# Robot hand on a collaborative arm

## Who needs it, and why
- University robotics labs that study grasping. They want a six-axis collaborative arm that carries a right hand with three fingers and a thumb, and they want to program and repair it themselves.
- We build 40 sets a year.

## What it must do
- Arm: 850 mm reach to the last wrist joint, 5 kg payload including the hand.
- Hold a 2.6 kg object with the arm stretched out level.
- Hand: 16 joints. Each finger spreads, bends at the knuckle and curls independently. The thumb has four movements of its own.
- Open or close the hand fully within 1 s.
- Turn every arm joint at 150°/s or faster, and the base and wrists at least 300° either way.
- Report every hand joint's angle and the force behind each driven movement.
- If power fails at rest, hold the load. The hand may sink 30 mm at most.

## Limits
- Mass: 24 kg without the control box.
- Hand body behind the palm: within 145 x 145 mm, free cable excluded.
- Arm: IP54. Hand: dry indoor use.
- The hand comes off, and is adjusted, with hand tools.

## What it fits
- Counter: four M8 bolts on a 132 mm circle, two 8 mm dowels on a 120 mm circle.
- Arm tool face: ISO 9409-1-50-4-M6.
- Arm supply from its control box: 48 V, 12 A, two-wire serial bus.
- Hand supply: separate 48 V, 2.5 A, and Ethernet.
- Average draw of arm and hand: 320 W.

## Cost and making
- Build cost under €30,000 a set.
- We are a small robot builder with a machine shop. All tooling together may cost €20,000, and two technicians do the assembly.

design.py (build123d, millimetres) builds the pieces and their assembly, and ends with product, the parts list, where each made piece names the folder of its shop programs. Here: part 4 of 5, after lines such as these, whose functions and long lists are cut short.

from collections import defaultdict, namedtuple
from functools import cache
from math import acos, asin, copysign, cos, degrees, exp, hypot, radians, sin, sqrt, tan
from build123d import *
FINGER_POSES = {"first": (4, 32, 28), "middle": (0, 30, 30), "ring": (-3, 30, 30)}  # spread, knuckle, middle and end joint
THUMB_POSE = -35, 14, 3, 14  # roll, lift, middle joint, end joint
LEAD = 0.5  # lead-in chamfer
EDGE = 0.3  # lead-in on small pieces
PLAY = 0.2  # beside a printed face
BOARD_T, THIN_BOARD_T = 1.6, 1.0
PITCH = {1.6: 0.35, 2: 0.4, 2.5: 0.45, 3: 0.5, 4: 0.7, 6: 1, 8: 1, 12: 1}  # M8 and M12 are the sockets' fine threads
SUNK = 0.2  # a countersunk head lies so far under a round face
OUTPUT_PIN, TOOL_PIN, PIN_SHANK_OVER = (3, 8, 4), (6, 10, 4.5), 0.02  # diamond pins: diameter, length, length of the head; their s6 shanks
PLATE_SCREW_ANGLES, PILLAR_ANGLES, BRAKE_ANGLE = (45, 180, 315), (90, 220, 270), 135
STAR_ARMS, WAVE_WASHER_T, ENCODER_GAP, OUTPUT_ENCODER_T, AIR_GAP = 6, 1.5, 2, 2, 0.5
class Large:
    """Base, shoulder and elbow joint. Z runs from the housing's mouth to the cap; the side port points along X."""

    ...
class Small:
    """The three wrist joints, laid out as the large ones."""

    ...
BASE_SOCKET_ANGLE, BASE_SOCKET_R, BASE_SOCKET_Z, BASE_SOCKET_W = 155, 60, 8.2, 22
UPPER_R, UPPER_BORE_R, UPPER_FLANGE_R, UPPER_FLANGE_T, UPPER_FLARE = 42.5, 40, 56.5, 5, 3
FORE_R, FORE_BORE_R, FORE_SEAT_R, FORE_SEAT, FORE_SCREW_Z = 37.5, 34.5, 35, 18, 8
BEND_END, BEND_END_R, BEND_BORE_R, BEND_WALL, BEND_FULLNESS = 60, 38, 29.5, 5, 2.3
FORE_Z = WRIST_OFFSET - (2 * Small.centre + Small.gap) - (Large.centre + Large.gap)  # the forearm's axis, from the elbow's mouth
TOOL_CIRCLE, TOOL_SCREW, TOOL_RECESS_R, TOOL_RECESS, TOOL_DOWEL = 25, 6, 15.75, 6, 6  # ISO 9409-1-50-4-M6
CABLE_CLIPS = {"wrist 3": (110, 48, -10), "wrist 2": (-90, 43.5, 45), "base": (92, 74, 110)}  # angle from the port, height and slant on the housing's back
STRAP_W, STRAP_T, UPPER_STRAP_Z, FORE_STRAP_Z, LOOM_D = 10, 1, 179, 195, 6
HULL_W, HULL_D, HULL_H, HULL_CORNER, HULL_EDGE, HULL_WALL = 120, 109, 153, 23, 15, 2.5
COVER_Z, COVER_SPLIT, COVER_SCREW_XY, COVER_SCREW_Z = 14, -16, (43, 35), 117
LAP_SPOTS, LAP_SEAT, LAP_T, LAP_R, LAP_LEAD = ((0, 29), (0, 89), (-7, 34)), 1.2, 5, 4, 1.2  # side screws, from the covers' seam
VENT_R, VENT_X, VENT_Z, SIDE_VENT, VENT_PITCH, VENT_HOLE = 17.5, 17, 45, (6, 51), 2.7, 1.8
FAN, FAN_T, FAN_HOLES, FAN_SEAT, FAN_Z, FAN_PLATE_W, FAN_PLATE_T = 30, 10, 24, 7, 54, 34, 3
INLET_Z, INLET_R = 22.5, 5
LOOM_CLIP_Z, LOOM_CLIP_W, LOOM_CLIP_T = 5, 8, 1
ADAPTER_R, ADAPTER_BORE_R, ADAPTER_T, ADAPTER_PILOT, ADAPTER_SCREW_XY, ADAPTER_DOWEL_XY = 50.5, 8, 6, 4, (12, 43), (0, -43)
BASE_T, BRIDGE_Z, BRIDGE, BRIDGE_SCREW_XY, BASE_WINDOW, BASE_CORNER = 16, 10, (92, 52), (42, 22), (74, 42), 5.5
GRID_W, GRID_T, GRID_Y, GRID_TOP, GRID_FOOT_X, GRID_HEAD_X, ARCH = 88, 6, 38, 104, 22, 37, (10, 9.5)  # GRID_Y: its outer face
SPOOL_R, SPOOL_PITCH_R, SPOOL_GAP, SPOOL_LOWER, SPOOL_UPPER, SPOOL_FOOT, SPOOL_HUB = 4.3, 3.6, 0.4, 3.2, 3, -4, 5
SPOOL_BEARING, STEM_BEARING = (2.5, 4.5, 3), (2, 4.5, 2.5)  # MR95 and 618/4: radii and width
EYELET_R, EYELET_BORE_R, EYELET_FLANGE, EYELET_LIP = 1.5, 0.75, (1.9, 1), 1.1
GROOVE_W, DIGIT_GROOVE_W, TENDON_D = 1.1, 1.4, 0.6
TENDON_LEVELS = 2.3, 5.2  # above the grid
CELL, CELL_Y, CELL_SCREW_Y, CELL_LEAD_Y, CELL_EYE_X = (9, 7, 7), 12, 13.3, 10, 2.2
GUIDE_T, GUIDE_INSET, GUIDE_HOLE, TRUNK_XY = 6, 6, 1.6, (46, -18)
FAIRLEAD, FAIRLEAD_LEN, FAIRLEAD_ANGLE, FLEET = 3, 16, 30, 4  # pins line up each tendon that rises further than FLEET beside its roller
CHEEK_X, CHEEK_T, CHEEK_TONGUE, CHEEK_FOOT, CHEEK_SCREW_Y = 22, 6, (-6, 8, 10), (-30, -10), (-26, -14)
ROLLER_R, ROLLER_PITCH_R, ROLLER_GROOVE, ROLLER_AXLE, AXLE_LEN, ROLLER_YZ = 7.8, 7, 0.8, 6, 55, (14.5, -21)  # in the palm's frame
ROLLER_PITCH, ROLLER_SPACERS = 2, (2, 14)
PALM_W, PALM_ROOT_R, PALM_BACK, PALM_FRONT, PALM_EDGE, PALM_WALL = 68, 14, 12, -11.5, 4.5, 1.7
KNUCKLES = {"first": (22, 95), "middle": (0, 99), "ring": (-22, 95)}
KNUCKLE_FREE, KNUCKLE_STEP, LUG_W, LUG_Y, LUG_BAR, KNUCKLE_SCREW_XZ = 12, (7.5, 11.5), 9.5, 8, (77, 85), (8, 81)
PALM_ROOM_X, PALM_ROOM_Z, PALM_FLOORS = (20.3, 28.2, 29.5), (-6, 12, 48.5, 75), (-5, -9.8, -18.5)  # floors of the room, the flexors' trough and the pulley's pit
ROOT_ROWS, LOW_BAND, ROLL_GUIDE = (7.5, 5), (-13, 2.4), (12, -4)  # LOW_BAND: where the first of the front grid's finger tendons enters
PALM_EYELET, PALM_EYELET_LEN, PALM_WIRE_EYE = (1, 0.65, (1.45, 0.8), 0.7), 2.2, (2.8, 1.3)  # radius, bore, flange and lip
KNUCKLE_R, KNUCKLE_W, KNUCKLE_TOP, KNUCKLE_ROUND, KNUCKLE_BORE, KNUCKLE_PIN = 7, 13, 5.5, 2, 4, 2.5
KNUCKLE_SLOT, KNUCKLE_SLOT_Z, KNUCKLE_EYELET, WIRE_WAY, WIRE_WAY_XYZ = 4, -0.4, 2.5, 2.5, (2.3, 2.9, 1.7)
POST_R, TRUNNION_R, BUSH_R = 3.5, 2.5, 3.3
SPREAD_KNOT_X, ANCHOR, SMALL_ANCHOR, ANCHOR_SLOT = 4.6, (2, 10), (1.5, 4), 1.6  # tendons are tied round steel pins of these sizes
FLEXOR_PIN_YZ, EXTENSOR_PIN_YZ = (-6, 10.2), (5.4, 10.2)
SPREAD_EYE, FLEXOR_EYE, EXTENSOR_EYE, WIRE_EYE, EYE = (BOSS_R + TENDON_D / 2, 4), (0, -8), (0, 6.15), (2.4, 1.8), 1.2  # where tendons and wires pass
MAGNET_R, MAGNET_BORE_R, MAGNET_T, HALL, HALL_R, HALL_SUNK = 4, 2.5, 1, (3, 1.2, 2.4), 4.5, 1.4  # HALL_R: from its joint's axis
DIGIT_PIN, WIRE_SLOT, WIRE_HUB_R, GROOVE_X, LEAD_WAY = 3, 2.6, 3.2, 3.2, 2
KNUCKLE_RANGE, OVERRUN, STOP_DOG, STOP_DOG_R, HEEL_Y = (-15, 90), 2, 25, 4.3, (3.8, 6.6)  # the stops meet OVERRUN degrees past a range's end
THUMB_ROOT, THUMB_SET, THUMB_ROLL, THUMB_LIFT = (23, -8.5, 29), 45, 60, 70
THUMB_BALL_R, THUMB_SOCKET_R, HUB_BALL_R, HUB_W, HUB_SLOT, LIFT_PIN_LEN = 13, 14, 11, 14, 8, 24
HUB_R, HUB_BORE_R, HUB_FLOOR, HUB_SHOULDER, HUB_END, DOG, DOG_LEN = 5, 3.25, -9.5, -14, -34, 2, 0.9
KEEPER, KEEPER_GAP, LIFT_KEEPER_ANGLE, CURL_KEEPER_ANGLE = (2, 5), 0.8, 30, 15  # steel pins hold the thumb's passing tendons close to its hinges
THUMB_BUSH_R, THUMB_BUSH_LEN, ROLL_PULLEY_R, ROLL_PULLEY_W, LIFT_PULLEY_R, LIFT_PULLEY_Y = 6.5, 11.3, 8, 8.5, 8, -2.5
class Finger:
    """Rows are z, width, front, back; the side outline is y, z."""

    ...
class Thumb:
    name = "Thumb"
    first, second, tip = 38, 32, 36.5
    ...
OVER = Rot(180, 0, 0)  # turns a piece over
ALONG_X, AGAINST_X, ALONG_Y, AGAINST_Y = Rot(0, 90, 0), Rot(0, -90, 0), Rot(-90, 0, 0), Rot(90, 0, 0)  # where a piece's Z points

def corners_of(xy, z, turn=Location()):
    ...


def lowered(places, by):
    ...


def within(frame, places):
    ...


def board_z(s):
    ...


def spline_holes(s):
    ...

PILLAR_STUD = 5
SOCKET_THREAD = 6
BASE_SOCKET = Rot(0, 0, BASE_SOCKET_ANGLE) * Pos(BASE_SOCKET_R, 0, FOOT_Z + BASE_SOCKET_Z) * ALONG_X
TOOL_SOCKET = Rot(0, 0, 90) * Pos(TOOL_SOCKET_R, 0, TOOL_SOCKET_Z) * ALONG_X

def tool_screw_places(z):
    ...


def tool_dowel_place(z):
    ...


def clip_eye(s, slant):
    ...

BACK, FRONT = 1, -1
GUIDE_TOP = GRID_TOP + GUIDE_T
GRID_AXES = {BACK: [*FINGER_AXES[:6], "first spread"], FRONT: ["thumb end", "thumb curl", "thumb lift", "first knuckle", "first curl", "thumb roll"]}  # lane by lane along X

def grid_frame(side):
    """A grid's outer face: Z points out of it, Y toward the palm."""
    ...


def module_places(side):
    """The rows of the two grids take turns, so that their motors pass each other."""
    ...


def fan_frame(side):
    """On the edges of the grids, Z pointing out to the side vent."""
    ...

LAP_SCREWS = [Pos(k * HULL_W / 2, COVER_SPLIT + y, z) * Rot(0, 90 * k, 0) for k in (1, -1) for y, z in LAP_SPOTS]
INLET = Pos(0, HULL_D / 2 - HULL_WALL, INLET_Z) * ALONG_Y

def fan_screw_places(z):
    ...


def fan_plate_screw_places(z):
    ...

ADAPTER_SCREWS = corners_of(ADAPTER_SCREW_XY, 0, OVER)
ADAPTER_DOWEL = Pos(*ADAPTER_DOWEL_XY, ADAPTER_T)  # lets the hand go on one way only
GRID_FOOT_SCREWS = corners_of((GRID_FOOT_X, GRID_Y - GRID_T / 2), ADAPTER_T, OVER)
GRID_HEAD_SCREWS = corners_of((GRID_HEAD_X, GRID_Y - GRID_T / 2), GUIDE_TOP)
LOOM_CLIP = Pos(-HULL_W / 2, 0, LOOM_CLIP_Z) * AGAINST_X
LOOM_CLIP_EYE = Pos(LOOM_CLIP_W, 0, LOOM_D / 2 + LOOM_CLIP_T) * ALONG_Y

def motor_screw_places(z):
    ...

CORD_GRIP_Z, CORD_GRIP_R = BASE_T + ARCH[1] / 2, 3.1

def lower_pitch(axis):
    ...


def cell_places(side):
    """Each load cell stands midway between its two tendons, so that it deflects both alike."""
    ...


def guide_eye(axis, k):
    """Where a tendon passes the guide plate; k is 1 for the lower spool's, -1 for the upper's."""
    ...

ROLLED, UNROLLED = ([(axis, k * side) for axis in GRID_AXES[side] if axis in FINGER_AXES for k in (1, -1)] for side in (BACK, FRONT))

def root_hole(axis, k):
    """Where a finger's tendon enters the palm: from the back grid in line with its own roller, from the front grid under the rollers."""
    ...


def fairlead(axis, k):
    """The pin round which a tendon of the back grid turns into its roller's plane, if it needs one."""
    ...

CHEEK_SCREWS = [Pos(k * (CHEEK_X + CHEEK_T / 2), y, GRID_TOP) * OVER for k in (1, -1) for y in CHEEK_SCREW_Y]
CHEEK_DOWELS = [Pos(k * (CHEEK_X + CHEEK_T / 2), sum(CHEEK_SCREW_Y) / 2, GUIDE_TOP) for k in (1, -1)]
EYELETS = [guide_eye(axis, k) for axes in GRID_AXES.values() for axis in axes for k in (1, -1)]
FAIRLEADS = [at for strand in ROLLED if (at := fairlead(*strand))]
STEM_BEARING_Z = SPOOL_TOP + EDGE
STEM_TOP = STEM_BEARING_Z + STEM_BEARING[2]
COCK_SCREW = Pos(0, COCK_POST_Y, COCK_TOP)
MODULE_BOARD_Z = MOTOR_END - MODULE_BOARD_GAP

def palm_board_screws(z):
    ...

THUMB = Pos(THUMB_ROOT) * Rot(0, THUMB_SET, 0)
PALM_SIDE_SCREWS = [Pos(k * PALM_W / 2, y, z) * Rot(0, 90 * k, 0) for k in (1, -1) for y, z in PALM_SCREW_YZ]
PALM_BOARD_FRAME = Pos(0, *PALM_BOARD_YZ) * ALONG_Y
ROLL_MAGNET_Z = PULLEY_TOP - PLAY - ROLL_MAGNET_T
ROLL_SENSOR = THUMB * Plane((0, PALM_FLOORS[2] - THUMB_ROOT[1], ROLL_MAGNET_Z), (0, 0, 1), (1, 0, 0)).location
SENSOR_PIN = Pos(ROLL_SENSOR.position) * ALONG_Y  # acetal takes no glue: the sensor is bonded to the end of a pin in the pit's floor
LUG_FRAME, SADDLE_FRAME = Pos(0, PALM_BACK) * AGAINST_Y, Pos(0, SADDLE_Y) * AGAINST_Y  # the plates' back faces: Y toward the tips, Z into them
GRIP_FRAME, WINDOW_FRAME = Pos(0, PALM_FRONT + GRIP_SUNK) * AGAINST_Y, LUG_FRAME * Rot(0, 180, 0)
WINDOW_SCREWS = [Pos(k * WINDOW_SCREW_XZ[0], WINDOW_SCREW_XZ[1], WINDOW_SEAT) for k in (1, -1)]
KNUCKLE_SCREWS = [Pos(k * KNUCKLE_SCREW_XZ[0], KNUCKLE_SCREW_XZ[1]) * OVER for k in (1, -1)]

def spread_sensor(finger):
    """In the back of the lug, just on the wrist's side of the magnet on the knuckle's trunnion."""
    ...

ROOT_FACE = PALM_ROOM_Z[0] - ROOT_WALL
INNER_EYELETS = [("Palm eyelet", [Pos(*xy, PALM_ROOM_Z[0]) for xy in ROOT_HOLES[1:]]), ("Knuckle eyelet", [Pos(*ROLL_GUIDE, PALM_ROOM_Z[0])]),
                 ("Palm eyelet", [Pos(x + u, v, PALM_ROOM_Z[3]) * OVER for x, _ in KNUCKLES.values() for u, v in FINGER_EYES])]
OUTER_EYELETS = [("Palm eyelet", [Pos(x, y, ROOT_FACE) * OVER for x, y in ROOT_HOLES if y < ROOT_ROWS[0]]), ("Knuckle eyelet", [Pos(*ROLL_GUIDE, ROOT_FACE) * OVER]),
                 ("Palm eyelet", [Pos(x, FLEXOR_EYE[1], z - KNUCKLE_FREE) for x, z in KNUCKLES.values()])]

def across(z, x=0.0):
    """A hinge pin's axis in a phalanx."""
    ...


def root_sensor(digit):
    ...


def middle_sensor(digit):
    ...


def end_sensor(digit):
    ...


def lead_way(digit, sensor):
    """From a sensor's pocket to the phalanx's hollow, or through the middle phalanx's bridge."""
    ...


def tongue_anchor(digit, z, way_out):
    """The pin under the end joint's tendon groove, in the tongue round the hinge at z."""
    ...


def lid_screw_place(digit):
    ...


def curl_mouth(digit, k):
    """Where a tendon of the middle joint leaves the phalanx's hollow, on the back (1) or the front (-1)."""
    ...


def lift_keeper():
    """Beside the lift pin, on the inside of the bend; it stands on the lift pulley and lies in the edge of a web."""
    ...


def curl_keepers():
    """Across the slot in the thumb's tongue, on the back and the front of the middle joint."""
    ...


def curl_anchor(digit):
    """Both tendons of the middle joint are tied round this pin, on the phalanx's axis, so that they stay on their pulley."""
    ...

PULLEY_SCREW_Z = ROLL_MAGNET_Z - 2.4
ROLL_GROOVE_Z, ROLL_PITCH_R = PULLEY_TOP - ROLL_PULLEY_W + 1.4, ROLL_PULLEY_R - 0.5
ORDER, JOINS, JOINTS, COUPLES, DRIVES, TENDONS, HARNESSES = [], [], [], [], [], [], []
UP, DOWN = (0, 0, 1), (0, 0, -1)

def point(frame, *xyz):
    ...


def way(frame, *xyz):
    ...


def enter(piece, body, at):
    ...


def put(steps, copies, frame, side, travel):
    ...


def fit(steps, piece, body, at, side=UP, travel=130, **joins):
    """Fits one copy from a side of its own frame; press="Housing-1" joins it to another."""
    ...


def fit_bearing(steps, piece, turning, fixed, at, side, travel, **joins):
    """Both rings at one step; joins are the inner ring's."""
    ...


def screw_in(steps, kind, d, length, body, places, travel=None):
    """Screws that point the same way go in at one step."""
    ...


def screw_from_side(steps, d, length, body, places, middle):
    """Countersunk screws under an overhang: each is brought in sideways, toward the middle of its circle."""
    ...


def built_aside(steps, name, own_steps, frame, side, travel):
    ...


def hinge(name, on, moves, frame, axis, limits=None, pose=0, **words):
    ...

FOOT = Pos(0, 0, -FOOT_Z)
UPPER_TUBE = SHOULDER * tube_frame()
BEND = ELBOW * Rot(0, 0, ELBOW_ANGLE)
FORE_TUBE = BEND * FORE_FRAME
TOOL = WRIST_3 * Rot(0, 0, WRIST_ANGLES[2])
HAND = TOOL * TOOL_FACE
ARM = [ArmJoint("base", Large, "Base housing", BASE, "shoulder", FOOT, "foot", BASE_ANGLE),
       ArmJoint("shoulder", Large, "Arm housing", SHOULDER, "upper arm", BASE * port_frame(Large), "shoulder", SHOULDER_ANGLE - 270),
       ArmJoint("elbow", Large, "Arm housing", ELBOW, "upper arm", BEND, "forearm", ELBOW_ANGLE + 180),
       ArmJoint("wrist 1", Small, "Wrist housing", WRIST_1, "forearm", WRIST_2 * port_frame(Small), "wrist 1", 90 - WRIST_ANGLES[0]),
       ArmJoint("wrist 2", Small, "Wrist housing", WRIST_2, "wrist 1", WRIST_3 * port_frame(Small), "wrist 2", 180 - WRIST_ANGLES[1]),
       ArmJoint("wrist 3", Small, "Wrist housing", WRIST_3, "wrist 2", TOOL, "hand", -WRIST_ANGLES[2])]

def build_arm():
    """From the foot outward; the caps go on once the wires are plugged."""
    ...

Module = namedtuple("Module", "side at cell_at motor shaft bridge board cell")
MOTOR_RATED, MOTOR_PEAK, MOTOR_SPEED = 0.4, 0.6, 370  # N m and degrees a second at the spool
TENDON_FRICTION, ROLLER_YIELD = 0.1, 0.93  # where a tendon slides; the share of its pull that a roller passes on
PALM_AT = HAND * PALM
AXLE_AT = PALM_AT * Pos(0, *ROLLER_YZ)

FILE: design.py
def build_grid(side, modules):
    steps, frame = [], HAND * grid_frame(side)
    fit(steps, "Back grid" if side == BACK else "Front grid", "hand", frame)
    cell_ats = within(frame, cell_places(side))
    cells = [fit(steps, "Load cell", "hand", at, travel=20) for at in cell_ats]
    screw_in(steps, "Cap", 2, 12, "hand", [at * Pos(0, CELL_SCREW_Y, CELL[2]) for at in cell_ats])
    for axis, at, cell_at, cell in zip(GRID_AXES[side], within(frame, module_places(side)), cell_ats, cells):
        body, bench = f"{axis} spool", []
        motor, shaft = enter("Gearmotor", "hand", at), enter("Gearmotor shaft", body, at)
        put(steps, [motor, shaft], at, DOWN, 70)
        screw_in(steps, "Cap", 1.6, 10, "hand", within(at, motor_screw_places(0)))
        board = fit(steps, "Module board", "hand", at * Pos(0, 0, MODULE_BOARD_Z) * Rot(0, 180, 0), travel=20, solder=motor)
        spool = fit(bench, "Extensor spool" if lower_pitch(axis) < SPOOL_PITCH_R else "Lower spool", body, at)
        fit_bearing(bench, "Spool bearing", body, "hand", at * Pos(0, 0, -SPOOL_BEARING[2]), DOWN, 15, press=spool)
        built_aside(steps, body, bench, at, UP, 20)
        fit(steps, "Upper spool", body, at, travel=20)
        fit_bearing(steps, "Stem bearing", body, "hand", at * Pos(0, 0, STEM_BEARING_Z), UP, 15)
        bridge = fit(steps, "Spool bridge", "hand", at, travel=20)
        screw_in(steps, "Button", 2.5, 16, "hand", [at * COCK_SCREW])
        screw_in(steps, "Button", 2.5, 5, body, [at * Pos(0, 0, STEM_TOP)])
        hinge(body, "hand", body, at, UP)
        modules[axis] = Module(side, at, cell_at, motor, shaft, bridge, board, cell)
    return steps


def tendon_start(axis, k):
    """From the spool through the load cell and the guide plate; k is 1 for the lower spool's tendon, -1 for the upper's."""
    module, level, eye = MODULES[axis], TENDON_LEVELS[k < 0], HAND * guide_eye(axis, k)
    return [(f"{axis} spool", point(module.at, lower_pitch(axis) if k > 0 else -SPOOL_PITCH_R, 0, level)),
            ("hand", point(module.cell_at, k * CELL_EYE_X, CELL_Y - CELL[1] / 2, level)),
            ("hand", point(eye, 0, 0, -GUIDE_T)), ("hand", point(eye, 0, 0, EYELET_FLANGE[1] + TENDON_D))]

def tendon_to_finger(axis, k, eye):
    """On past its pin and round its roller, through the palm's root and across its room to a hole in the knuckle wall."""
    (x, y), (knuckle_x, knuckle_z), spots = root_hole(axis, k), KNUCKLES[axis.split()[0]], []
    if (axis, k) in ROLLED:
        spots = [point(AXLE_AT * Rot(angle, 0, 0), x, -ROLLER_PITCH_R / cos(radians(21)), 0) for angle in (105, 63, 21)]
        if pin := fairlead(axis, k):
            start, end = Vector(guide_eye(axis, k).position) + (0, 0, EYELET_FLANGE[1] + TENDON_D), Vector(point(HAND.inverse(), *spots[0]))
            spots.insert(0, point(HAND, x, pin.position.Y + FAIRLEAD / 2, start.Z + (end.Z - start.Z) * (start.Y - pin.position.Y) / (start.Y - end.Y)))
    room = [(x, y, ROOT_FACE - LEAD), (x, y, PALM_ROOM_Z[0] + LEAD), (knuckle_x + eye[0], eye[1], PALM_ROOM_Z[3] - LEAD), (knuckle_x + eye[0], eye[1], knuckle_z - KNUCKLE_FREE)]
    return tendon_start(axis, k) + [("hand", spot) for spot in spots + [point(PALM_AT, *p) for p in room]]


def tendon_yield(path, sliding):
    """The share of a tendon's pull that is left after this path and so many more degrees of sliding."""
    spots, share = [Vector(p) for _, p in path], 1
    for a, b, c in zip(spots, spots[1:], spots[2:]):
        if hypot(*point(AXLE_AT.inverse(), *b)[1:]) < ROLLER_R:
            share = ROLLER_YIELD
        else:
            sliding += (b - a).get_angle(c - b)
    return share * exp(-TENDON_FRICTION * radians(sliding))


def round_pulley(body, frame, x, radius, k, bent):
    """A tendon on the back (k = 1) or the front (-1) of a pulley, whose joint is bent so far."""
    wrap = max(k * bent, 0) + 16
    steps = int(wrap // 40) + 1
    reach = radius / cos(radians(wrap / steps / 2))
    return [(body, point(frame * Rot(k * (wrap * (i + 0.5) / steps - 8) + (k * bent < 0) * bent / 2, 0, 0), x, k * reach, 0)) for i in range(steps)]


def tendon(path):
    """A braided polyethylene tendon, taut from corner to corner; its knots and its turns on spool and pulley are left off"""
    spots, through = [Vector(p) for _, p in path], []
    for i, (a, b) in enumerate(zip(spots, spots[1:])):
        along, ease = (b - a).normalized(), min(2, 0.45 * (b - a).length)
        ends = (path[i][0], a + along * ease * (i > 0)), (path[i + 1][0], b - along * ease * (i < len(spots) - 2))
        through += [[body, [round(v, 2) for v in at], [round(v, 3) for v in along]] for body, at in ends]
    TENDONS.append({"d": TENDON_D, "finish": "white plastic", "through": through})


def tendon_drive(axis, on, moves, frame, about, limits, pose, arm, share, mean_arm=None, **words):
    """The tendons pull at the radius arm, with this share of their force. A flexor that lifts off its drum has a larger mean arm, which gives the ratio."""
    module, least, ratio = MODULES[axis], arm / SPOOL_PITCH_R, (mean_arm or arm) / SPOOL_PITCH_R
    hinge(axis, on, moves, frame, about, limits, pose)
    COUPLES.append({"follows": f"{axis} spool", "drive": axis, "ratio": ratio, "cable": True})
    DRIVES.append({"joint": axis, "by": [module.motor, module.shaft], "rated": round(MOTOR_RATED * least * share, 2),
                   "peak": round(MOTOR_PEAK * least * share, 2), "speed": round(MOTOR_SPEED / ratio), **words})


def fit_anchor(steps, size, body, at, side, phalanx):
    fit(steps, f"Dowel {size[0]:g}x{size[1]}", body, at, side, 20, glue=phalanx)


def fit_in_fork(steps, piece, body, at, out_of_seat, out_of_fork, phalanx):
    """A magnet, sensor or pin that is brought in between two cheeks and bonded into one of them."""
    name = enter(piece, body, at)
    steps.append({"put": [name], "path": [[2 * v for v in way(at, *out_of_seat)], [25 * v for v in out_of_fork]]})
    JOINS.append([name, phalanx, "glue"])
    return name


def build_digit(name, digit, at, curl, end):
    """The three phalanges with their board, magnets and sensors; gives the steps, the first phalanx and the frames of the outer joints."""
    steps, kind = [], digit.name
    near, middle, far = (f"{name} {link}" for link in ("proximal", "middle", "distal"))
    curl_at = at * Pos(0, 0, digit.first)
    middle_at = curl_at * Rot(curl, 0, 0)
    end_at = middle_at * Pos(0, 0, digit.second)
    tip_at = end_at * Rot(end, 0, 0)
    first = fit(steps, f"{kind} proximal", near, at)
    fit(steps, f"{kind} pin bush", near, curl_at * across(0, -digit.tongue / 2), travel=20, glue=first)
    for turn in (ALONG_X, AGAINST_X) * (digit is Finger):
        fit(steps, "Root bush", near, at * turn * Pos(0, 0, KNUCKLE_W / 2 + PLAY), travel=10, glue=first)
    sensors = [fit_in_fork(steps, "Hall sensor", near, at * root_sensor(digit), (0, -1, 0), way(at, *DOWN), first),
               fit(steps, "Hall sensor", near, at * middle_sensor(digit), (0, -1, 0), 15, glue=first)]
    if digit is Finger:
        fit_anchor(steps, SMALL_ANCHOR, near, at * tongue_anchor(digit, digit.first, -1), UP, first)
        for pin in (FLEXOR_PIN_YZ, EXTENSOR_PIN_YZ):
            fit_anchor(steps, ANCHOR, near, at * Pos(-ANCHOR[1] / 2, *pin) * ALONG_X, UP, first)
    else:
        fit_in_fork(steps, "Dowel {}x{}".format(*KEEPER), near, at * lift_keeper(), UP, way(at * lift_keeper(), -1, 0, 0), first)
        for keeper in curl_keepers():
            fit_anchor(steps, ANCHOR, near, at * keeper, UP, first)
    board = fit(steps, f"{kind} board", near, at * Pos(digit.board_x + THIN_BOARD_T, 0, digit.board_z) * AGAINST_X, DOWN, 20)
    bridge = []
    second = fit(bridge, f"{kind} middle", middle, middle_at)
    fit_in_fork(bridge, "Ring magnet", middle, middle_at * across(0, -digit.tongue / 2 - PLAY - MAGNET_T), UP, way(middle_at, *DOWN), second)
    sensors.append(fit_in_fork(bridge, "Hall sensor", middle, middle_at * end_sensor(digit), (0, -1, 0), way(middle_at, *UP), second))
    fit_anchor(bridge, ANCHOR, middle, middle_at * curl_anchor(digit), DOWN, second)
    if digit is Finger:
        fit(steps, "Proximal pad", near, at, (0, -1, 0), 15, glue=first)
        fit(bridge, "Middle pad", middle, middle_at, (0, -1, 0), 15, glue=second)
    built_aside(steps, middle, bridge, middle_at, UP, 30)
    tip = []
    third = fit(tip, f"{kind} distal", far, tip_at)
    fit(tip, f"{kind} pin bush", far, tip_at * across(0, -digit.tongue / 2), travel=20, glue=third)
    fit(tip, "Ring magnet", far, tip_at * across(0, -digit.tongue / 2), DOWN, 15, glue=third)
    fit_anchor(tip, SMALL_ANCHOR, far, tip_at * tongue_anchor(digit, 0, 1), UP, third)
    fit(tip, f"{kind} pad", far, tip_at, (0, -1, 0), 15, glue=third)
    built_aside(steps, far, tip, tip_at, UP, 30)
    for joint_at in (curl_at, end_at):
        fit(steps, f"Hinge pin {DIGIT_PIN}x{digit.width}", middle, joint_at * across(0, -digit.width / 2), travel=30, press=second)
        fit(steps, "Pin washer", middle, joint_at * across(0, -digit.width / 2), DOWN, 10, glue=second)
    fit(steps, f"{kind} lid", near, at, (1, 0, 0), 15)
    screw_in(steps, "Tapping", 2, 8, near, [at * lid_screw_place(digit)])
    DIGITS[name] = Digit(digit, at, curl_at, middle_at, board, sensors)
    return steps, first, (curl_at, middle_at, end_at)


def curl_tendon(name, digit, k, at, curl_at, middle_at, curl):
    anchor_z = curl_anchor(digit).position.Z
    onward = degrees(asin(digit.drive_r / anchor_z)) - 8
    return [(f"{name} proximal", point(at, *curl_mouth(digit, k))), *round_pulley(f"{name} proximal", curl_at, -GROOVE_X, digit.drive_r, k, curl + k * onward),
            (f"{name} middle", point(middle_at, -GROOVE_X, k * ANCHOR[0] / 2, anchor_z - ANCHOR[0] / 2))]


def build_finger(steps, name):
    spread, knuckle, curl = FINGER_POSES[name]
    cross, near, middle, far = (f"{name} {link}" for link in ("cross", "proximal", "middle", "distal"))
    cross_at = PALM_AT * Pos(KNUCKLES[name][0], 0, KNUCKLES[name][1]) * Rot(0, spread, 0)
    at = cross_at * Rot(knuckle, 0, 0)
    own, _, (curl_at, middle_at, end_at) = build_digit(name, Finger, at, curl, curl)
    block_steps = []
    cross_copy = fit(block_steps, "Knuckle", cross, cross_at)
    fit(block_steps, "Ring magnet", cross, cross_at * across(0, KNUCKLE_W / 2 - MAGNET_T), travel=10, glue=cross_copy)
    fit(block_steps, "Knuckle eyelet", cross, cross_at * Pos(0, 0, KNUCKLE_SLOT_Z), travel=15, glue=cross_copy)
    built_aside(own, cross, block_steps, at, DOWN, 25)
    for turn in (ALONG_X, AGAINST_X):
        fit(own, "Dowel 2.5x8", cross, cross_at * turn * Pos(0, 0, KNUCKLE_SLOT / 2 + 0.1), travel=15, press=cross_copy)
    built_aside(steps, f"{name} finger", own, cross_at, UP, 30)
    # Knuckle and curl tendons all cross the spread axis
    spreads, knuckles, curls = ({k: tendon_to_finger(f"{name} {axis}", k, eye(k)) for k in (1, -1)} for axis, eye in (
        ("spread", lambda k: (-k * SPREAD_EYE[0], SPREAD_EYE[1])), ("knuckle", lambda k: EXTENSOR_EYE if k > 0 else FLEXOR_EYE), ("curl", lambda k: (k * TENDON_D / 2, 0))))
    tendon_drive(f"{name} spread", "hand", cross, cross_at, (0, 1, 0), (-20, 20), spread, SPREAD_EYE[0], tendon_yield(spreads[-1], 0))
    tendon_drive(f"{name} knuckle", cross, near, cross_at, (1, 0, 0), KNUCKLE_RANGE, knuckle, KNUCKLE_R, tendon_yield(knuckles[-1], 10), mean_arm=9.6)
    tendon_drive(f"{name} curl", near, middle, curl_at, (1, 0, 0), Finger.curl_range, curl, Finger.drive_r, tendon_yield(curls[-1], KNUCKLE_RANGE[1]))
    hinge(f"{name} end", middle, far, end_at, (1, 0, 0), Finger.end_range, curl)
    COUPLES.append({"follows": f"{name} end", "drive": f"{name} curl", "ratio": 1, "cable": True})
    for k in (1, -1):
        to_the_knot = (SPREAD_EYE[0], 0), (SPREAD_KNOT_X, 3), (SPREAD_KNOT_X, 5)
        tendon(spreads[k] + [(cross, point(cross_at, -k * x, SPREAD_EYE[1], z)) for x, z in to_the_knot])
        drum = [point(cross_at, *EXTENSOR_EYE, z) for z in (-POST_R, POST_R)] + [point(cross_at * Rot(a, 0, 0), 0, 0, KNUCKLE_R + 0.4) for a in (-45, -30)]
        y, z = EXTENSOR_PIN_YZ if k > 0 else FLEXOR_PIN_YZ
        tendon(knuckles[k] + [(cross, spot) for spot in drum if k > 0] + [(near, point(at, 0, y, z - ANCHOR[0] / 2 - TENDON_D / 2))])
        centre = [(cross, point(cross_at, k * TENDON_D / 2, 0, KNUCKLE_SLOT_Z + z)) for z in (-KNUCKLE_EYELET, EDGE)]
        tendon(curls[k] + centre + curl_tendon(name, Finger, k, at, curl_at, middle_at, curl))
        # The crossed pair that bends the end joint with the middle one
        radius = Finger.end_drive_r
        slant = degrees(asin(2 * radius / Finger.second))
        tendon([(near, point(middle_at * Rot(k * slant, 0, 0), GROOVE_X + k * 0.3, k * radius, 0)), (middle, point(middle_at, GROOVE_X + k * 0.3, 0, Finger.second / 2)),
                (far, point(end_at * Rot(k * slant, 0, 0), GROOVE_X + k * 0.3, -k * radius, 0))])


def build_thumb(steps, palm):
    roll, lift, curl, end = THUMB_POSE
    root = PALM_AT * THUMB
    hub_at = root * Rot(0, 0, -roll)
    at = hub_at * Rot(lift, 0, 0) * Rot(0, 0, -90)
    fit(steps, "Thumb bush", "hand", root, travel=50, press=palm)
    pin = fit(steps, "Dowel 3x8", "hand", PALM_AT * SENSOR_PIN * Pos(0, 0, -8), travel=45, press=palm)
    SPREAD_SENSORS["thumb"] = fit(steps, "Hall sensor", "hand", PALM_AT * ROLL_SENSOR, (0, -1, 0), 35, glue=pin)
    pulley_steps = []
    pulley = fit(pulley_steps, "Roll pulley", "thumb hub", hub_at)
    fit(pulley_steps, "Roll magnet", "thumb hub", hub_at * Pos(0, 0, ROLL_MAGNET_Z), travel=10, glue=pulley)
    built_aside(steps, "roll pulley", pulley_steps, root, (0, 1, 0), 35)
    own, first, (curl_at, middle_at, end_at) = build_digit("thumb", Thumb, at, curl, end)
    hub_steps = []
    hub = fit(hub_steps, "Thumb hub", "thumb hub", hub_at)
    for turn in (ALONG_X, AGAINST_X):
        fit(hub_steps, "Lift bush", "thumb hub", hub_at * turn * Pos(0, 0, HUB_SLOT / 2), travel=10, glue=hub)
    fit(hub_steps, "Ring magnet", "thumb hub", hub_at * across(0, HUB_W / 2 - MAGNET_T), travel=10, glue=hub)
    fit(hub_steps, "Hub eyelet", "thumb hub", hub_at * Pos(0, 0, HUB_END) * OVER, travel=10, glue=hub)
    built_aside(own, "thumb hub", hub_steps, at, DOWN, 35)
    fit(own, f"Hinge pin {DIGIT_PIN}x{LIFT_PIN_LEN}", "thumb proximal", hub_at * across(0, -LIFT_PIN_LEN / 2), travel=30, press=first)
    built_aside(steps, "thumb", own, root, UP, 60)
    screw_in(steps, "Dog", 3, 4, "thumb hub", [hub_at * Pos(0, HUB_R - DOG_LEN + 4, PULLEY_SCREW_Z) * ALONG_Y])

    def through_hub(axis, k, x, y):
        return tendon_start(axis, k) + [("hand", point(root, x, y, HUB_END - 1.5)), ("thumb hub", point(hub_at, x, y, HUB_FLOOR + 0.3))]

    def to_the_pulley(k):
        guide = [("hand", point(PALM_AT, ROLL_GUIDE[0], ROLL_GUIDE[1] + k * TENDON_D / 2, z)) for z in (ROOT_FACE - LEAD, PALM_ROOM_Z[0] + LEAD)]
        return tendon_start("thumb roll", k) + guide + [("thumb hub", point(root * Rot(0, 0, 18 + 65 * k), ROLL_PITCH_R, 0, ROLL_GROOVE_Z))]

    share = {axis: tendon_yield(through_hub(f"thumb {axis}", -1, 0, 0), sliding) for axis, sliding in (("lift", 35), ("curl", THUMB_LIFT), ("end", THUMB_LIFT))}
    tendon_drive("thumb roll", "hand", "thumb hub", root, DOWN, (-THUMB_ROLL, THUMB_ROLL), roll, ROLL_PITCH_R, tendon_yield(to_the_pulley(-1), 0))
    tendon_drive("thumb lift", "thumb hub", "thumb proximal", hub_at, (1, 0, 0), (0, THUMB_LIFT), lift, LIFT_PULLEY_R - 0.5, share["lift"])
    tendon_drive("thumb curl", "thumb proximal", "thumb middle", curl_at, (1, 0, 0), Thumb.curl_range, curl, Thumb.drive_r, share["curl"])
    tendon_drive("thumb end", "thumb middle", "thumb distal", end_at, (1, 0, 0), Thumb.end_range, end, Thumb.end_drive_r, share["end"], **{"with": "thumb curl"})
    for k in (1, -1):
        tendon(to_the_pulley(k))
        fin = [("thumb proximal", point(hub_at * Rot(-k * a, 0, 0), LIFT_PULLEY_Y, k * LIFT_PULLEY_R, 0)) for a in (35, -5)]
        tendon(through_hub("thumb lift", k, -1.9, k * 1.9) + fin)
        gap_at = at * Rot(0, -LIFT_KEEPER_ANGLE * (k > 0), 0)
        inside = lambda y: [("thumb proximal", point(gap_at, k * (DIGIT_PIN + KEEPER_GAP) / 2, y, 0)), ("thumb proximal", point(at, k, y, HUB_BALL_R + 2))]
        tendon(through_hub("thumb curl", k, 0.4, -k * 1.5) + inside(0.4) + curl_tendon("thumb", Thumb, k, at, curl_at, middle_at, curl))
        past = [("thumb proximal", point(at, 0, k * (WIRE_HUB_R + EDGE), Thumb.board_z)), *round_pulley("thumb proximal", curl_at, 0, WIRE_HUB_R + EDGE, k, curl),
                ("thumb middle", point(end_at, GROOVE_X, k * (Thumb.window - LEAD), -Thumb.end_r))]
        tendon(through_hub("thumb end", k, 1.4, -k * 1.5) + inside(1.4) + past + [("thumb distal", point(end_at * Rot(-k * 18, 0, 0), GROOVE_X, k * Thumb.end_drive_r, 0))])


def build_palm():
    steps = []
    palm = fit(steps, "Palm", "hand", PALM_AT)
    for piece, places, onward in [(*row, (0, 1, 0)) for row in INNER_EYELETS] + [(*row, row[1][0].z_axis.direction) for row in OUTER_EYELETS]:
        eyelets = [enter(piece, "hand", PALM_AT * at) for at in places]
        steps.append({"put": eyelets, "path": [[2.8 * v for v in way(PALM_AT * places[0], *UP)], [25 * v for v in way(PALM_AT, *onward)]]})
        JOINS.extend([eyelet, palm, "press"] for eyelet in eyelets)
    fit(steps, "Palm pad", "hand", PALM_AT * GRIP_FRAME, travel=15, press=palm)
    fit(steps, "Saddle plate", "hand", PALM_AT * SADDLE_FRAME, (0, 1, 0), 20)
    for finger in KNUCKLES:
        build_finger(steps, finger)
    bench, lugs_at = [], PALM_AT * LUG_FRAME
    lugs = fit(bench, "Lug plate", "hand", lugs_at)
    for finger, at in KNUCKLES.items():
        fit(bench, "Spread bush", "hand", lugs_at * Pos(at), DOWN, 15, press=lugs)
        SPREAD_SENSORS[finger] = fit(bench, "Hall sensor", "hand", PALM_AT * spread_sensor(finger), (0, -1, 0), 10, glue=lugs)
    built_aside(steps, "lugs", bench, lugs_at, DOWN, 20)
    screw_in(steps, "Sunk", 3, 20, "hand", within(lugs_at, lowered(KNUCKLE_SCREWS, SUNK)))
    for k, (finger, at) in enumerate(KNUCKLES.items(), 1):
        fit(steps, "Ring magnet", f"{finger} cross", lugs_at * Pos(*at, -PLAY - MAGNET_T), DOWN, 10, glue=f"Knuckle-{k}")
    build_thumb(steps, palm)
    fit(steps, "Palm board", "hand", PALM_AT * PALM_BOARD_FRAME, travel=20)
    screw_in(steps, "Tapping", 2, 6, "hand", within(PALM_AT * PALM_BOARD_FRAME, palm_board_screws(THIN_BOARD_T)))
    return steps


def build_wrist_block():
    steps = []
    plate = fit(steps, "Guide plate", "hand", HAND)
    eyelets = [enter("Tendon eyelet", "hand", HAND * eye) for eye in EYELETS]
    for row in (eyelets[::2], eyelets[1::2]):
        put(steps, row, HAND, UP, 15)
    JOINS.extend([eyelet, plate, "glue"] for eyelet in eyelets)
    pins = [enter(f"Dowel {FAIRLEAD}x{FAIRLEAD_LEN}", "hand", HAND * at) for at in lowered(FAIRLEADS, GUIDE_T)] + [enter("Dowel 3x8", "hand", HAND * at) for at in lowered(CHEEK_DOWELS, 4)]
    put(steps, pins, HAND, UP, 20)
    JOINS.extend([pin, plate, "press"] for pin in pins)
    cheeks = [fit(steps, "Wrist cheek", "hand", HAND * Plane.YZ.offset(x).location, (0, 1, 0), 20) for x in (CHEEK_X, -CHEEK_X - CHEEK_T)]
    screw_in(steps, "Cap", 3, 12, "hand", within(HAND, CHEEK_SCREWS))
    for length, x in zip(ROLLER_SPACERS, (-CHEEK_X, CHEEK_X - ROLLER_SPACERS[1])):
        fit(steps, f"Roller spacer {length}", "hand", AXLE_AT * across(0, x), (-1, 0, 0), 45)
    for strand in ROLLED:
        fit(steps, "Tendon roller", "hand", AXLE_AT * across(0, root_hole(*strand)[0]), (-1, 0, 0), 45)
    fit(steps, "Roller axle", "hand", AXLE_AT * across(0, -AXLE_LEN / 2), travel=60, press=cheeks[0])
    return steps


def build_back_cover():
    steps = []
    cover = fit(steps, "Back cover", "hand", HAND)
    for at in within(HAND, lowered(LAP_SCREWS, HULL_WALL + PLAY)):
        fit(steps, "Insert", "hand", at, DOWN, 10, glue=cover)
    fit(steps, "Grommet", "hand", HAND * INLET, travel=10)
    return steps


def build_hand():
    steps = []
    fit(steps, "Base plate", "hand", HAND)
    fit(steps, "Bridge board", "hand", HAND * Pos(0, 0, BRIDGE_Z))
    screw_in(steps, "Button", 2.5, 5, "hand", within(HAND, corners_of(BRIDGE_SCREW_XY, BRIDGE_Z + BOARD_T)))
    fit(steps, "Cord grip", "hand", HAND * grid_frame(BACK) * Pos(0, 0, -GRID_T), (0, 1, 0), 20)
    for side, name, way_in in ((BACK, "back modules", UP), (FRONT, "front modules", (1, 0, 0))):
        built_aside(steps, name, build_grid(side, MODULES), HAND, way_in, 110)
    screw_in(steps, "Sunk", 3, 16, "hand", within(HAND, lowered(GRID_FOOT_SCREWS, SUNK)))
    built_aside(steps, "wrist block", build_wrist_block(), HAND, UP, 20)
    screw_in(steps, "Sunk", 3, 12, "hand", within(HAND, lowered(GRID_HEAD_SCREWS, SUNK)))
    built_aside(steps, "palm", build_palm(), PALM_AT, UP, 40)
    screw_in(steps, "Sunk", 3, 10, "hand", within(PALM_AT, PALM_SIDE_SCREWS))
    for frame in within(HAND, [fan_frame(1), fan_frame(-1)]):
        fit(steps, "Fan plate", "hand", frame, travel=20)
        screw_in(steps, "Button", 2.5, 8, "hand", within(frame, fan_plate_screw_places(FAN_PLATE_T)))
        fit(steps, "Fan", "hand", frame * Pos(0, 0, FAN_PLATE_T), travel=20)
        screw_in(steps, "Cap", 2.5, 10, "hand", within(frame, fan_screw_places(FAN_PLATE_T + FAN_SEAT)))
    built_aside(steps, "back cover", build_back_cover(), HAND, (0, 1, 0), 90)
    fit(steps, "Front cover", "hand", HAND, (0, -1, 0), 60)
    screw_in(steps, "Cap", 3, 12, "hand", within(HAND, corners_of(COVER_SCREW_XY, COVER_SCREW_Z)))
    screw_in(steps, "Button", 3, 6, "hand", within(HAND, lowered(LAP_SCREWS, LAP_SEAT)))
    fit(steps, "Loom clip", "hand", HAND * LOOM_CLIP, travel=15)
    screw_in(steps, "Button", 3, 6, "hand", [HAND * LOOM_CLIP * Pos(0, 0, 2 * LOOM_CLIP_T)])
    fit(steps, "Palm cover", "hand", PALM_AT * WINDOW_FRAME, travel=20)
    screw_in(steps, "Tapping", 2, 6, "hand", within(PALM_AT * WINDOW_FRAME, WINDOW_SCREWS))
    fit(ORDER, "Diamond pin 6x10", "hand", HAND * tool_dowel_place(TOOL_PIN[2])[0] * OVER, DOWN, 20, press="Tool flange-1")
    adapter = fit(ORDER, "Hand adapter", "hand", HAND, travel=20)
    fit(ORDER, "Dowel 3x8", "hand", HAND * ADAPTER_DOWEL * Pos(0, 0, -5), travel=20, press=adapter)
    screw_in(ORDER, "Sunk", TOOL_SCREW, 12, "hand", within(HAND, tool_screw_places(ADAPTER_T - SUNK)))
    built_aside(ORDER, "hand", steps, HAND, UP, 20)
    screw_from_side(ORDER, 4, 12, "hand", within(HAND, ADAPTER_SCREWS), HAND)


Digit = namedtuple("Digit", "kind at curl_at middle_at board sensors")
MODULES, DIGITS, SPREAD_SENSORS = {}, {}, {}
ARM_ELECTRICS = build_arm()
build_hand()
UPPER_STRAP = UPPER_TUBE * Pos(0, 0, UPPER_STRAP_Z) * Rot(0, 0, 25)
FORE_STRAP = FORE_TUBE * Pos(0, 0, FORE_STRAP_Z) * Rot(0, 0, 40)
for strap, on, strap_at in (("Upper strap", "upper arm", UPPER_STRAP), ("Forearm strap", "forearm", FORE_STRAP)):
    ORDER.append({"put": [enter(strap, on, strap_at)], "in_place": "wound"})
JOINS += [["Upper strap-1", "Upper tube-1", "tie"], ["Forearm strap-1", "Forearm tube-1", "tie"]]
CLIP_HOLDS = {}
for clipped, housing_copy in ((ARM[0], "Base housing-1"), (ARM[4], "Wrist housing-2"), (ARM[5], "Wrist housing-3")):
    clip_angle, clip_z, clip_slant = CABLE_CLIPS[clipped.name]
    clip_at = clipped.at * Rot(0, 0, clip_angle) * Pos(0, 0, clip_z)
    eye_at = clip_at * clip_eye(clipped.size, clip_slant)
    CLIP_HOLDS[clipped.name] = {"by": fit(ORDER, f"{clipped.name.capitalize()} clip", clipped.body, clip_at, (1, 0, 0), 15, glue=housing_copy), "at": point(eye_at, 0, 0, 0), "along": way(eye_at, *UP)}


# ================================================================ Wiring
MODULE_AMPS = 0.32  # a motor at its bridge's limit, and its board
COLOURS = "red", "black", "white", "blue", "yellow", "green", "orange", "grey"
DIGIT_BUS = "+3V3 GND SCK MOSI MISO"
LABEL = "numbered label"
# Chains of modules: grid, lanes from the fed end on, and the bridge board's socket (x, y). Each has a resettable fuse and stays under its contacts' 1 A
SOCKET_X = 42.5
CHAINS = [(BACK, (0, 2), (-SOCKET_X, -12.7)), (BACK, (6, 4), (SOCKET_X, -12.7)), (BACK, (1, 3, 5), (-SOCKET_X, -2.7)),
          (FRONT, (0, 2, 4), (-SOCKET_X, 13.9)), (FRONT, (5, 3, 1), (SOCKET_X, 13.9))]
FEED_LENGTHS = 28, 32, 85, 55, 90  # from the bridge board to each chain's first module
FINGER_LEADS, SPREAD_LEADS = (85, 80, 83), (28, 32, 31)  # from the palm board to each finger's board, and to its spread sensor
FAN_SOCKETS, TRUNK_SOCKET = [(-SOCKET_X, 5.6), (SOCKET_X, 5.6)], (SOCKET_X, -2.9)  # the fans share the fuses of the two short chains
HEAVY_CONTACTS = {"amps": 12.5, "mm2": 1.4}  # high-current Micro-Fit terminals, for AWG18 and AWG16


def wires(nets, size, amps=0.02):
    gauge, insulation = size.split(maxsplit=1)
    return [(net, f"{gauge} {colour} {insulation}", amps) for net, colour in zip(nets.split(), COLOURS)]


def bus_cores(rail, size, amps):
    return wires(f"{rail} GND", size, amps) + wires(f"{rail} GND A B", "AWG26 PTFE flex")[2:]


def can_cores(modules):
    return wires("+24V GND", "AWG28 PTFE", round(modules * MODULE_AMPS, 2)) + [("CANH", "AWG30 yellow PTFE", 0.05), ("CANL", "AWG30 green PTFE", 0.05)]


def plug(board, number, **words):
    return {"board": board, "ref": f"J{number}", **words}


def leads(copy, frame, at, out, row, pitch):
    return {"on": copy, "by": "lead", "at": point(frame, *at), "out": way(frame, *out), "row": way(frame, *row), "pitch": pitch}


def led(frame, *spots):
    return [point(frame, *spot) for spot in spots]


def harness(name, after, first, route, last, cores, *covers):
    """Wired pin to like pin. The route lists free lengths, points and holds; each span between holds has its own cover."""
    holds, spans = {}, [["a"]]
    for stop in route + ["b"]:
        if isinstance(stop, dict):
            hold = f"hold {len(spans)}"
            holds[hold] = stop
            spans[-1].append(hold)
            spans.append([hold])
        else:
            spans[-1].append(stop)
    HARNESSES.append({"name": name, **({"after": after} if after else {}), "ends": {"a": first, "b": last}, "holds": holds,
                      "runs": [{"via": via, "cover": cover} for via, cover in zip(spans, covers)] or spans,
                      "wires": [[net, f"a.{pin}", f"b.{pin}", size, amps] for pin, (net, size, amps) in enumerate(cores, 1)]})


def down_the_axis(joint):
    return led(joint.at, (0, 0, board_z(joint.size) - 2), (0, 0, joint.size.web_z - 1))


def out_of_the_port(joint):
    s, top = joint.size, board_z(joint.size)
    return led(joint.at, (s.notch_x + 3, 0.7 * s.way_w, top + 5), (s.notch_x + 7, 3, top - 2), (s.room_r + 0.5, 1, s.ledge_z + 3), (s.radius + 3, 0, s.centre + 2))


def wire_arm():
    base, shoulder, elbow, wrist_1, wrist_2, wrist_3 = ARM
    contacts = {Large: HEAVY_CONTACTS, Small: {}}
    axis = {joint: plug(ARM_ELECTRICS[joint.name].board, 1, fitted_in_place=joint.size is Small, keyed=LABEL, **contacts[joint.size]) for joint in ARM}
    port = {joint: plug(ARM_ELECTRICS[joint.name].board, 2, keyed=LABEL, **contacts[joint.size]) for joint in ARM}
    for joint in ARM:
        s, (board, stator, solenoid), top = joint.size, ARM_ELECTRICS[joint.name], board_z(joint.size)
        harness(f"{joint.name} motor", board, leads(stator, joint.at, (s.notch_x + 2, 0, s.stack_z[1] + s.winding), UP, (0, 1, 0), 2.4 if s is Large else 1.8),
                [s.motor_lead, *led(joint.at, (s.notch_x + 3, -4, top - 1), (s.notch_x + 2, -0.7 * s.way_w, top + 4.5))], plug(board, 3, **contacts[s]),
                wires("U V W", f"AWG{s.motor_gauge} silicone", s.motor_amps))
        brake, edge = joint.at * Rot(0, 0, BRAKE_ANGLE), s.board_r - 1.5
        harness(f"{joint.name} brake", board, leads(solenoid, brake, (edge, 0, s.plate_z + s.solenoid[2]), UP, (0, 1, 0), 2),
                [s.brake_lead, point(brake, edge, 0, top + 1)], plug(board, 4), wires("+48V BRAKE", "AWG28 PTFE", 0.05))
    inlet = FOOT * BASE_SOCKET
    socket = leads("Base socket-1", inlet, (0, 0, -SOCKET_THREAD), DOWN, (0, 1, 0), 1.8)
    bend = led(BEND, (15, 0, FORE_Z + 15), (BEND_END, 0, FORE_Z))
    # The bus goes from board to board: name, step, first end, free length, route, last end, size and amps of its supply pair
    for name, after, first, length, route, last, size, amps in (
            ("base", "@base joint", socket, 205, led(inlet, (0, 0, 15 - BASE_SOCKET_R)) + down_the_axis(base)[::-1], axis[base], "AWG16 PTFE flex", 12),
            ("shoulder", "@shoulder joint", port[base], 250, out_of_the_port(base) + down_the_axis(shoulder)[::-1], axis[shoulder], "AWG16 PTFE flex", 12),
            ("upper arm", "@elbow joint", port[shoulder], 510, out_of_the_port(shoulder) + out_of_the_port(elbow)[::-1], port[elbow], "AWG16 PTFE flex", 12),
            ("forearm", "@wrist 1 joint", axis[elbow], 580, down_the_axis(elbow) + bend + out_of_the_port(wrist_1)[::-1], port[wrist_1], "AWG22 PTFE flex", 5),
            ("wrist 1", "@wrist 2 joint", axis[wrist_1], 160, down_the_axis(wrist_1) + out_of_the_port(wrist_2)[::-1], port[wrist_2], "AWG22 PTFE flex", 4.4),
            ("wrist 2", "@wrist 3 joint", axis[wrist_2], 160, down_the_axis(wrist_2) + out_of_the_port(wrist_3)[::-1], port[wrist_3], "AWG22 PTFE flex", 2.4),
            ("wrist 3", "@tool end", axis[wrist_3], 120, down_the_axis(wrist_3), plug("Tool board-1", 1, after="Tool board-1"), "AWG22 PTFE flex", 0.4)):
        harness(f"{name} bus", after, first, [length, *route], last, bus_cores("+48V_WRIST>+48V" if name == "forearm" else "+48V", size, amps), "twisted")
    harness("tool socket", "Tool socket-1", plug("Tool board-1", 2, fitted_in_place=True), [16],
            leads("Tool socket-1", TOOL * TOOL_SOCKET, (0, 0, -SOCKET_THREAD), DOWN, (0, 1, 0), 0.8), wires("AI2 AI3 DI1 DI0 +24V DO1 DO0 GND", "AWG28 PTFE", 0.6))

def wire_forearm():
    bridge = "Bridge board-1"
    for axis, module in MODULES.items():
        potted = {"by": "glue", "on": "Back grid-1" if module.side == BACK else "Front grid-1", "at": point(module.cell_at, 0, CELL_LEAD_Y, 1 - GRID_T), "along": way(module.at, *DOWN)}
        harness(f"{axis} load cell", module.cell, leads(module.cell, module.cell_at, (0, CELL_LEAD_Y, 0), DOWN, (1, 0, 0), 0.4),
                [GRID_T - 0.9, potted, 74, *led(module.at, (0, 12.3, MODULE_BOARD_Z), (0, 12.5, MODULE_BOARD_Z - 8), (0, 9.5, MODULE_BOARD_Z - 11))],
                plug(module.board, 3, after=module.bridge, fitted_in_place=True, keyed="black housing"), wires("+3V3 GND CELL+ CELL-", "AWG32 PTFE"))
    loop_z = MODULE_BOARD_Z - 12.5
    for number, (side, lanes, (x, y)) in enumerate(CHAINS, 1):
        chain, last = [MODULES[GRID_AXES[side][lane]] for lane in lanes], MODULES[GRID_AXES[side][-1]].bridge
        inlet, outlet = (1, 2) if side * x < 0 else (2, 1)
        _, gap_y, row_z = point(HAND.inverse() * chain[0].at, 0, 0, loop_z)
        way_up = led(HAND, (1.08 * x, y, 24), (1.04 * x, 0.8 * gap_y, 28)) + led(HAND, (0.93 * x, gap_y, 36), (0.9 * x, gap_y, row_z - 6)) * (row_z > FAN_Z - FAN / 2)
        supply, *others = can_cores(len(chain))
        harness(f"chain {number} feed", "@front modules", plug(bridge, 2 + number, keyed=LABEL), [FEED_LENGTHS[number - 1], *way_up],
                plug(chain[0].board, inlet, after=last), [(f"+24V_{number}>+24V", *supply[1:]), *others])
        for k, (near, far) in enumerate(zip(chain, chain[1:]), 1):
            between = [round((a + b) / 2, 3) for a, b in zip(point(near.at, 0, -1, loop_z), point(far.at, 0, -1, loop_z))]
            harness(f"chain {number} link {k}", last, plug(near.board, outlet), [23, between], plug(far.board, inlet), can_cores(len(chain) - k))
    for number, (fan, (x, y)) in enumerate(zip(("Fan-2", "Fan-1"), FAN_SOCKETS), 1):
        lead_x = copysign(GRID_W / 2 + FAN_PLATE_T + 2, x)
        harness(fan.lower(), fan, plug(bridge, 7 + number), [24], leads(fan, HAND, (lead_x, SIDE_VENT[0], FAN_Z - FAN / 2), DOWN, (0, 1, 0), 1), wires(f"+24V_{number} GND", "AWG28 PTFE", 0.05))
    dab = {"by": "glue", "on": "Guide plate-1", "at": point(HAND, TRUNK_XY[0] - 2, TRUNK_XY[1], GUIDE_TOP - GUIDE_T / 2), "along": way(HAND, *UP)}
    trunk = [105, *led(HAND, (46, -8, 27), (49.5, -20, 38), (49.5, -20, 72)), dab,
             140, *led(HAND, (36, -6, 114), (20, -6, 112.5), (12, -16, 112.5), (4, -32, 122)), *led(PALM_AT, (3, -3, -PALM_ROOT_R), (2, -2, -4), (-8, 10, 18))]
    harness("palm trunk", "@palm", plug(bridge, 10, keyed=LABEL), trunk, plug("Palm board-1", 1, keyed=LABEL), wires("+5V GND A B", "AWG30 PTFE", 0.15), "twisted", "twisted")


def wire_digits():
    hub, fine = "Palm board-1", "AWG32 silicone"
    sensor_leads = lambda copy, at: leads(copy, at, (0, -HALL[1] / 2, -HALL[2] / 2), DOWN, (1, 0, 0), 0.8)
    for k, (name, (digit, at, curl_at, middle_at, board, sensors)) in enumerate(DIGITS.items()):
        over_the_pin = led(curl_at, (0, WIRE_HUB_R + 2.3, 0) if digit is Finger else (0, WIRE_HUB_R + KEEPER[0] + 2, -1), (0, 3.3, -digit.middle_r - 1))
        for pads, (joint, place, frame, onward) in enumerate((("base", root_sensor, at, []), ("middle", middle_sensor, at, []), ("end", end_sensor, middle_at, over_the_pin)), 2):
            harness(f"{name} {joint} sensor", f"@{name} middle", sensor_leads(sensors[pads - 2], frame * place(digit)),
                    [digit.sensor_leads[pads - 2], *led(frame, *lead_way(digit, place)[1:]), *onward], plug(board, pads), wires(f"+3V3 GND {joint.upper()}", "AWG36 silicone"))
        if digit is Finger:
            x, z = KNUCKLES[name]
            cross_at = at * Rot(-FINGER_POSES[name][1], 0, 0)
            route = [FINGER_LEADS[k], *led(PALM_AT * Pos(x, 0), (*PALM_WIRE_EYE, PALM_ROOM_Z[3] - 1), (*PALM_WIRE_EYE, z - KNUCKLE_FREE)), *led(cross_at, (*WIRE_WAY_XYZ[:2], 1 - KNUCKLE_R), WIRE_WAY_XYZ),
                     *led(at, (*WIRE_EYE, KNUCKLE_R + 1), (*WIRE_EYE, KNUCKLE_R + 6))]
            palm_sensor, sensor_route = spread_sensor(name), [SPREAD_LEADS[k], point(PALM_AT, x, PALM_BACK - LEAD, PALM_ROOM_Z[3])]
        else:
            route = [105, *led(PALM_AT, (0, 9, 18), (-4, 0, 3)), *led(PALM_AT * THUMB, (0, 0, HUB_END), (0, 0, HUB_FLOOR)), *led(at, (-4, 1.6, 0), (0, 1.6, HUB_BALL_R + 1))]
            palm_sensor, sensor_route = ROLL_SENSOR, [53, point(PALM_AT * THUMB, -ROLL_PULLEY_R - 2.5, -6, ROLL_MAGNET_Z - 2), point(PALM_AT, -10, 6, 18)]
        harness(f"{name} digit", hub, plug(hub, 2 + 2 * k, keyed=LABEL), route, plug(board, 1), wires(f"{DIGIT_BUS} CS{k}>CS", fine))
        harness(f"{name} root sensor", hub, sensor_leads(SPREAD_SENSORS[name], PALM_AT * palm_sensor), sensor_route, plug(hub, 3 + 2 * k, keyed=LABEL),
                wires(f"+3V3 GND SPREAD{k}", fine))


def wire_loom():
    """The hand's supply pair and network cable run outside the arm in one braid: round the hand's base to a clip, up the back of the arm under a strap on each tube, and down to the counter.
    It is held once on every link, and each loop between two holds is long enough to wind round its joint for a full turn either way."""
    strap = lambda copy, at, tube_r: {"by": copy, "at": point(at, tube_r + LOOM_D / 2, 0, 0), "along": way(at, *DOWN)}
    outward = way(HAND, 0, 1, 0)
    inlet = lambda number: plug("Bridge board-1", number, after="Bridge board-1", fitted_in_place=True)
    spans = (["grip", 150, *led(HAND, (0, HULL_D / 2, INLET_Z), (-20, 75, 20), (-50, 58, 16), (-64, 28, 13)), "clip"],
             ["clip", 395, (-150, -290, 110), (-130, -165, 80), (-125, -150, 110), (-165, -230, 165), "wrist 3"],
             ["wrist 3", 360, (-210, -220, 185), (-150, -150, 115), (-105, -135, 120), (-120, -185, 210), "wrist 2"],
             ["wrist 2", 440, (-70, -210, 230), (-70, -145, 140), (-115, -80, 150), (-120, -60, 280), "forearm"],
             ["forearm", 600, (-45, -5, 385), (-20, 75, 420), (15, 160, 445), (75, 160, 440), (100, 60, 415), (95, -30, 405), "upper arm"],
             ["upper arm", 630, (70, -20, 275), (45, 180, 210), (15, 260, 160), (15, 120, 120), "base"],
             ["base", 590, (75, 25, 115), (50, 135, 215), (-40, 240, 220), (-105, 215, 80), "counter"])
    pairs = ("TD+", "yellow"), ("TD-", "orange"), ("RD+", "white"), ("RD-", "blue"), ("SCREEN", "grey")
    HARNESSES.append({"name": "hand loom",
                      "ends": {"power": inlet(1), "data": inlet(2), "counter": {"by": "open", "at": (-130, 180, LOOM_D), "out": (0.6, 0.5, 1.2)}},
                      "holds": {"grip": {"by": "Cord grip-1", "at": point(HAND, 0, GRID_Y - GRID_T / 2, CORD_GRIP_Z), "along": outward},
                                "clip": {"by": "Loom clip-1", "at": point(HAND * LOOM_CLIP * LOOM_CLIP_EYE, 0, 0, 0), "along": way(HAND, 0, -1, 0)},
                                "forearm": strap("Forearm strap-1", FORE_STRAP, FORE_R), "upper arm": strap("Upper strap-1", UPPER_STRAP, UPPER_R), **CLIP_HOLDS},
                      "runs": [["power", 36, "grip"], ["data", 33, "grip"], *({"via": via, "cover": "braid"} for via in spans)],
                      "wires": [[net, f"power.{pin}", f"counter.{pin}", size, amps] for pin, (net, size, amps) in enumerate(wires("+48V_IN GND", "AWG22 silicone", 2.5), 1)],
                      "cables": [{"kind": "2x2x0.08 screened twisted-pair Cat5e robot cable", "d": 3.8, "from": "data", "to": "counter",
                                  "cores": [[net, str(pin), str(pin + 2), colour, 0.02] for pin, (net, colour) in enumerate(pairs, 1)]}]})


wire_arm()
wire_forearm()
wire_digits()
wire_loom()

# ================================================================ List of pieces
ALUMINIUM, HARD_ALUMINIUM, CAST_ALUMINIUM = "aluminium 6061-T6", "aluminium 7075-T6", "aluminium A356"
GREY, BLUE, BLACK, BRIGHT = "#8d8886 paint", "#a3c4de plastic", "#2a272d plastic", "aluminium"


def made(material, finish, *names):
    return {name: {"folder": name.lower().replace(" ", "_"), "material": material, "finish": finish} for name in names}


def bought(name, material, finish, grams, threads=()):
    return {"bought": name, "material": material, "finish": finish, "grams": grams, **({"threads": list(threads)} if threads else {})}


def thread(at, d, length, male=False):
    return {"male": male, "d": d, "pitch": PITCH[d], "from": point(at, 0, 0, 0), "to": point(at, 0, 0, -length)}


def joint_pieces(s, motor, reducer, solenoid, grams):
    size, bearing = s.name, {"bought": f"BEARING {s.bearing}"}
    return {
        **made("resin", BLUE, f"{size} cap"),
        **made("foam", "black rubber", f"{size} gasket"),
        **made("rubber NBR", "black rubber", f"{size} flat ring"),
        **made("phosphor bronze", "bronze", f"{size} brake collar"),
        **made("silicone", "#b4b1ae rubber", f"{size} band"),
        **made(HARD_ALUMINIUM, BRIGHT, f"{size} output flange"),
        **made(ALUMINIUM, BRIGHT, f"{size} wire tube", f"{size} end plate"),
        **made("steel C45", "steel", f"{size} rotor shaft", f"{size} brake star"),
        **made("FR4", "green", f"{size} driver board"),
        f"{size} stator": bought(motor, "steel", "copper", grams["stator"]),
        f"{size} rotor": bought(motor, "steel", "blackened steel", grams["rotor"]),
        f"{size} wave generator": bought(reducer, "steel", "steel", grams["cam"]),
        f"{size} flexspline": bought(reducer, "steel", "steel", grams["hat"]),
        f"{size} output bearing": bought(reducer, "steel", "blackened steel", grams["bearing"]),
        f"{size} circular spline": bought(reducer, "steel", "steel", grams["spline"], [thread(h.at, h.size, h.length) for h in spline_holes(s)]),
        f"{size} bearing inner ring": bearing,
        f"{size} bearing outer ring": bearing,
        f"{size} shaft seal": bought(f"radial shaft seal {2 * s.journal_r:g}x{2 * s.seal_r:g}x{s.seal_w} NBR", "rubber NBR", "black rubber", 2),
        f"{size} nose seal": bought(f"radial shaft seal {2 * s.nose_r:g}x{2 * s.nose_seal_r:g}x{s.seal_w} NBR", "rubber NBR", "black rubber", 1.5),
        f"{size} wave washer": bought(f"wave spring for bearing {s.bearing}, free height {2 * WAVE_WASHER_T:g}, {s.preload} N at {WAVE_WASHER_T:g}", "spring steel", "steel", grams["washer"]),
        f"{size} retaining ring": bought(f"spiral retaining ring of flat wire, for a shaft of {2 * s.cam_seat_r}", "spring steel", "steel", grams["clip"]),
        f"{size} brake spring": bought(f"nested wave spring for a shaft of {2 * s.cam_seat_r}, free height {2 * s.spring_t:g}, {s.spring_newtons} N at {s.spring_t:g}",
                                       "spring steel", "steel", grams["spring"]),
        f"{size} rotor encoder": bought(f"multipole magnetic encoder ring on a hub, bore {2 * s.cam_seat_r}", "aluminium", "dark grey plastic", 9),
        f"{size} output encoder": bought(f"absolute magnetic encoder ring, bore {2 * s.tube_r}", "ferrite", "dark grey plastic", 4),
        f"{size} brake solenoid": bought(solenoid, "steel", "zinc steel", grams["solenoid"]),
        f"{size} brake pin": bought(solenoid, "steel", "steel", grams["pin"]),
        f"{size} pillar": bought(f"hexagon pillar M{s.cap_screw:g} x {s.pillar_len}, male and female", "brass", "brass", 2,
                                 [thread(Location(), s.cap_screw, PILLAR_STUD, male=True), thread(Pos(0, 0, s.pillar_len), s.cap_screw, 6)]),
    }


GEARMOTOR = "brushed gear motor 16 mm, 24 V 3 W, with planetary gearbox 131:1"
PIECES = {
    **made(CAST_ALUMINIUM, GREY, "Base housing", "Arm housing", "Wrist housing", "Elbow bend"),
    **made(ALUMINIUM, BRIGHT, "Foot", "Upper tube", "Upper flange", "Forearm tube", "Tube fitting", "Tool flange"),
    **made("rubber NBR", "black rubber", "Tube ring", "Cord grip"),
    **joint_pieces(Large, "frameless brushless motor 85 x 25, 48 V 480 W, 1.5 N m at 9 A, peak 2 N m at 12 A", "high-torque strain wave reducer size 25, 101:1, hollow, with crossed-roller bearing",
                   "pull solenoid 48 V 2.5 W with return spring", dict(stator=460, rotor=240, cam=150, hat=120, bearing=560, spline=480, solenoid=22, pin=1.1, washer=0.7, spring=3, clip=1.2)),
    **joint_pieces(Small, "frameless brushless motor 50 x 18, 48 V 105 W, 0.33 N m at 2 A, peak 0.4 N m at 2.4 A", "high-torque strain wave reducer size 14, 101:1, hollow, with crossed-roller bearing",
                   "pull solenoid 48 V 1.5 W with return spring", dict(stator=110, rotor=30, cam=38, hat=47, bearing=195, spline=130, solenoid=8, pin=0.6, washer=0.3, spring=1.2, clip=0.8)),
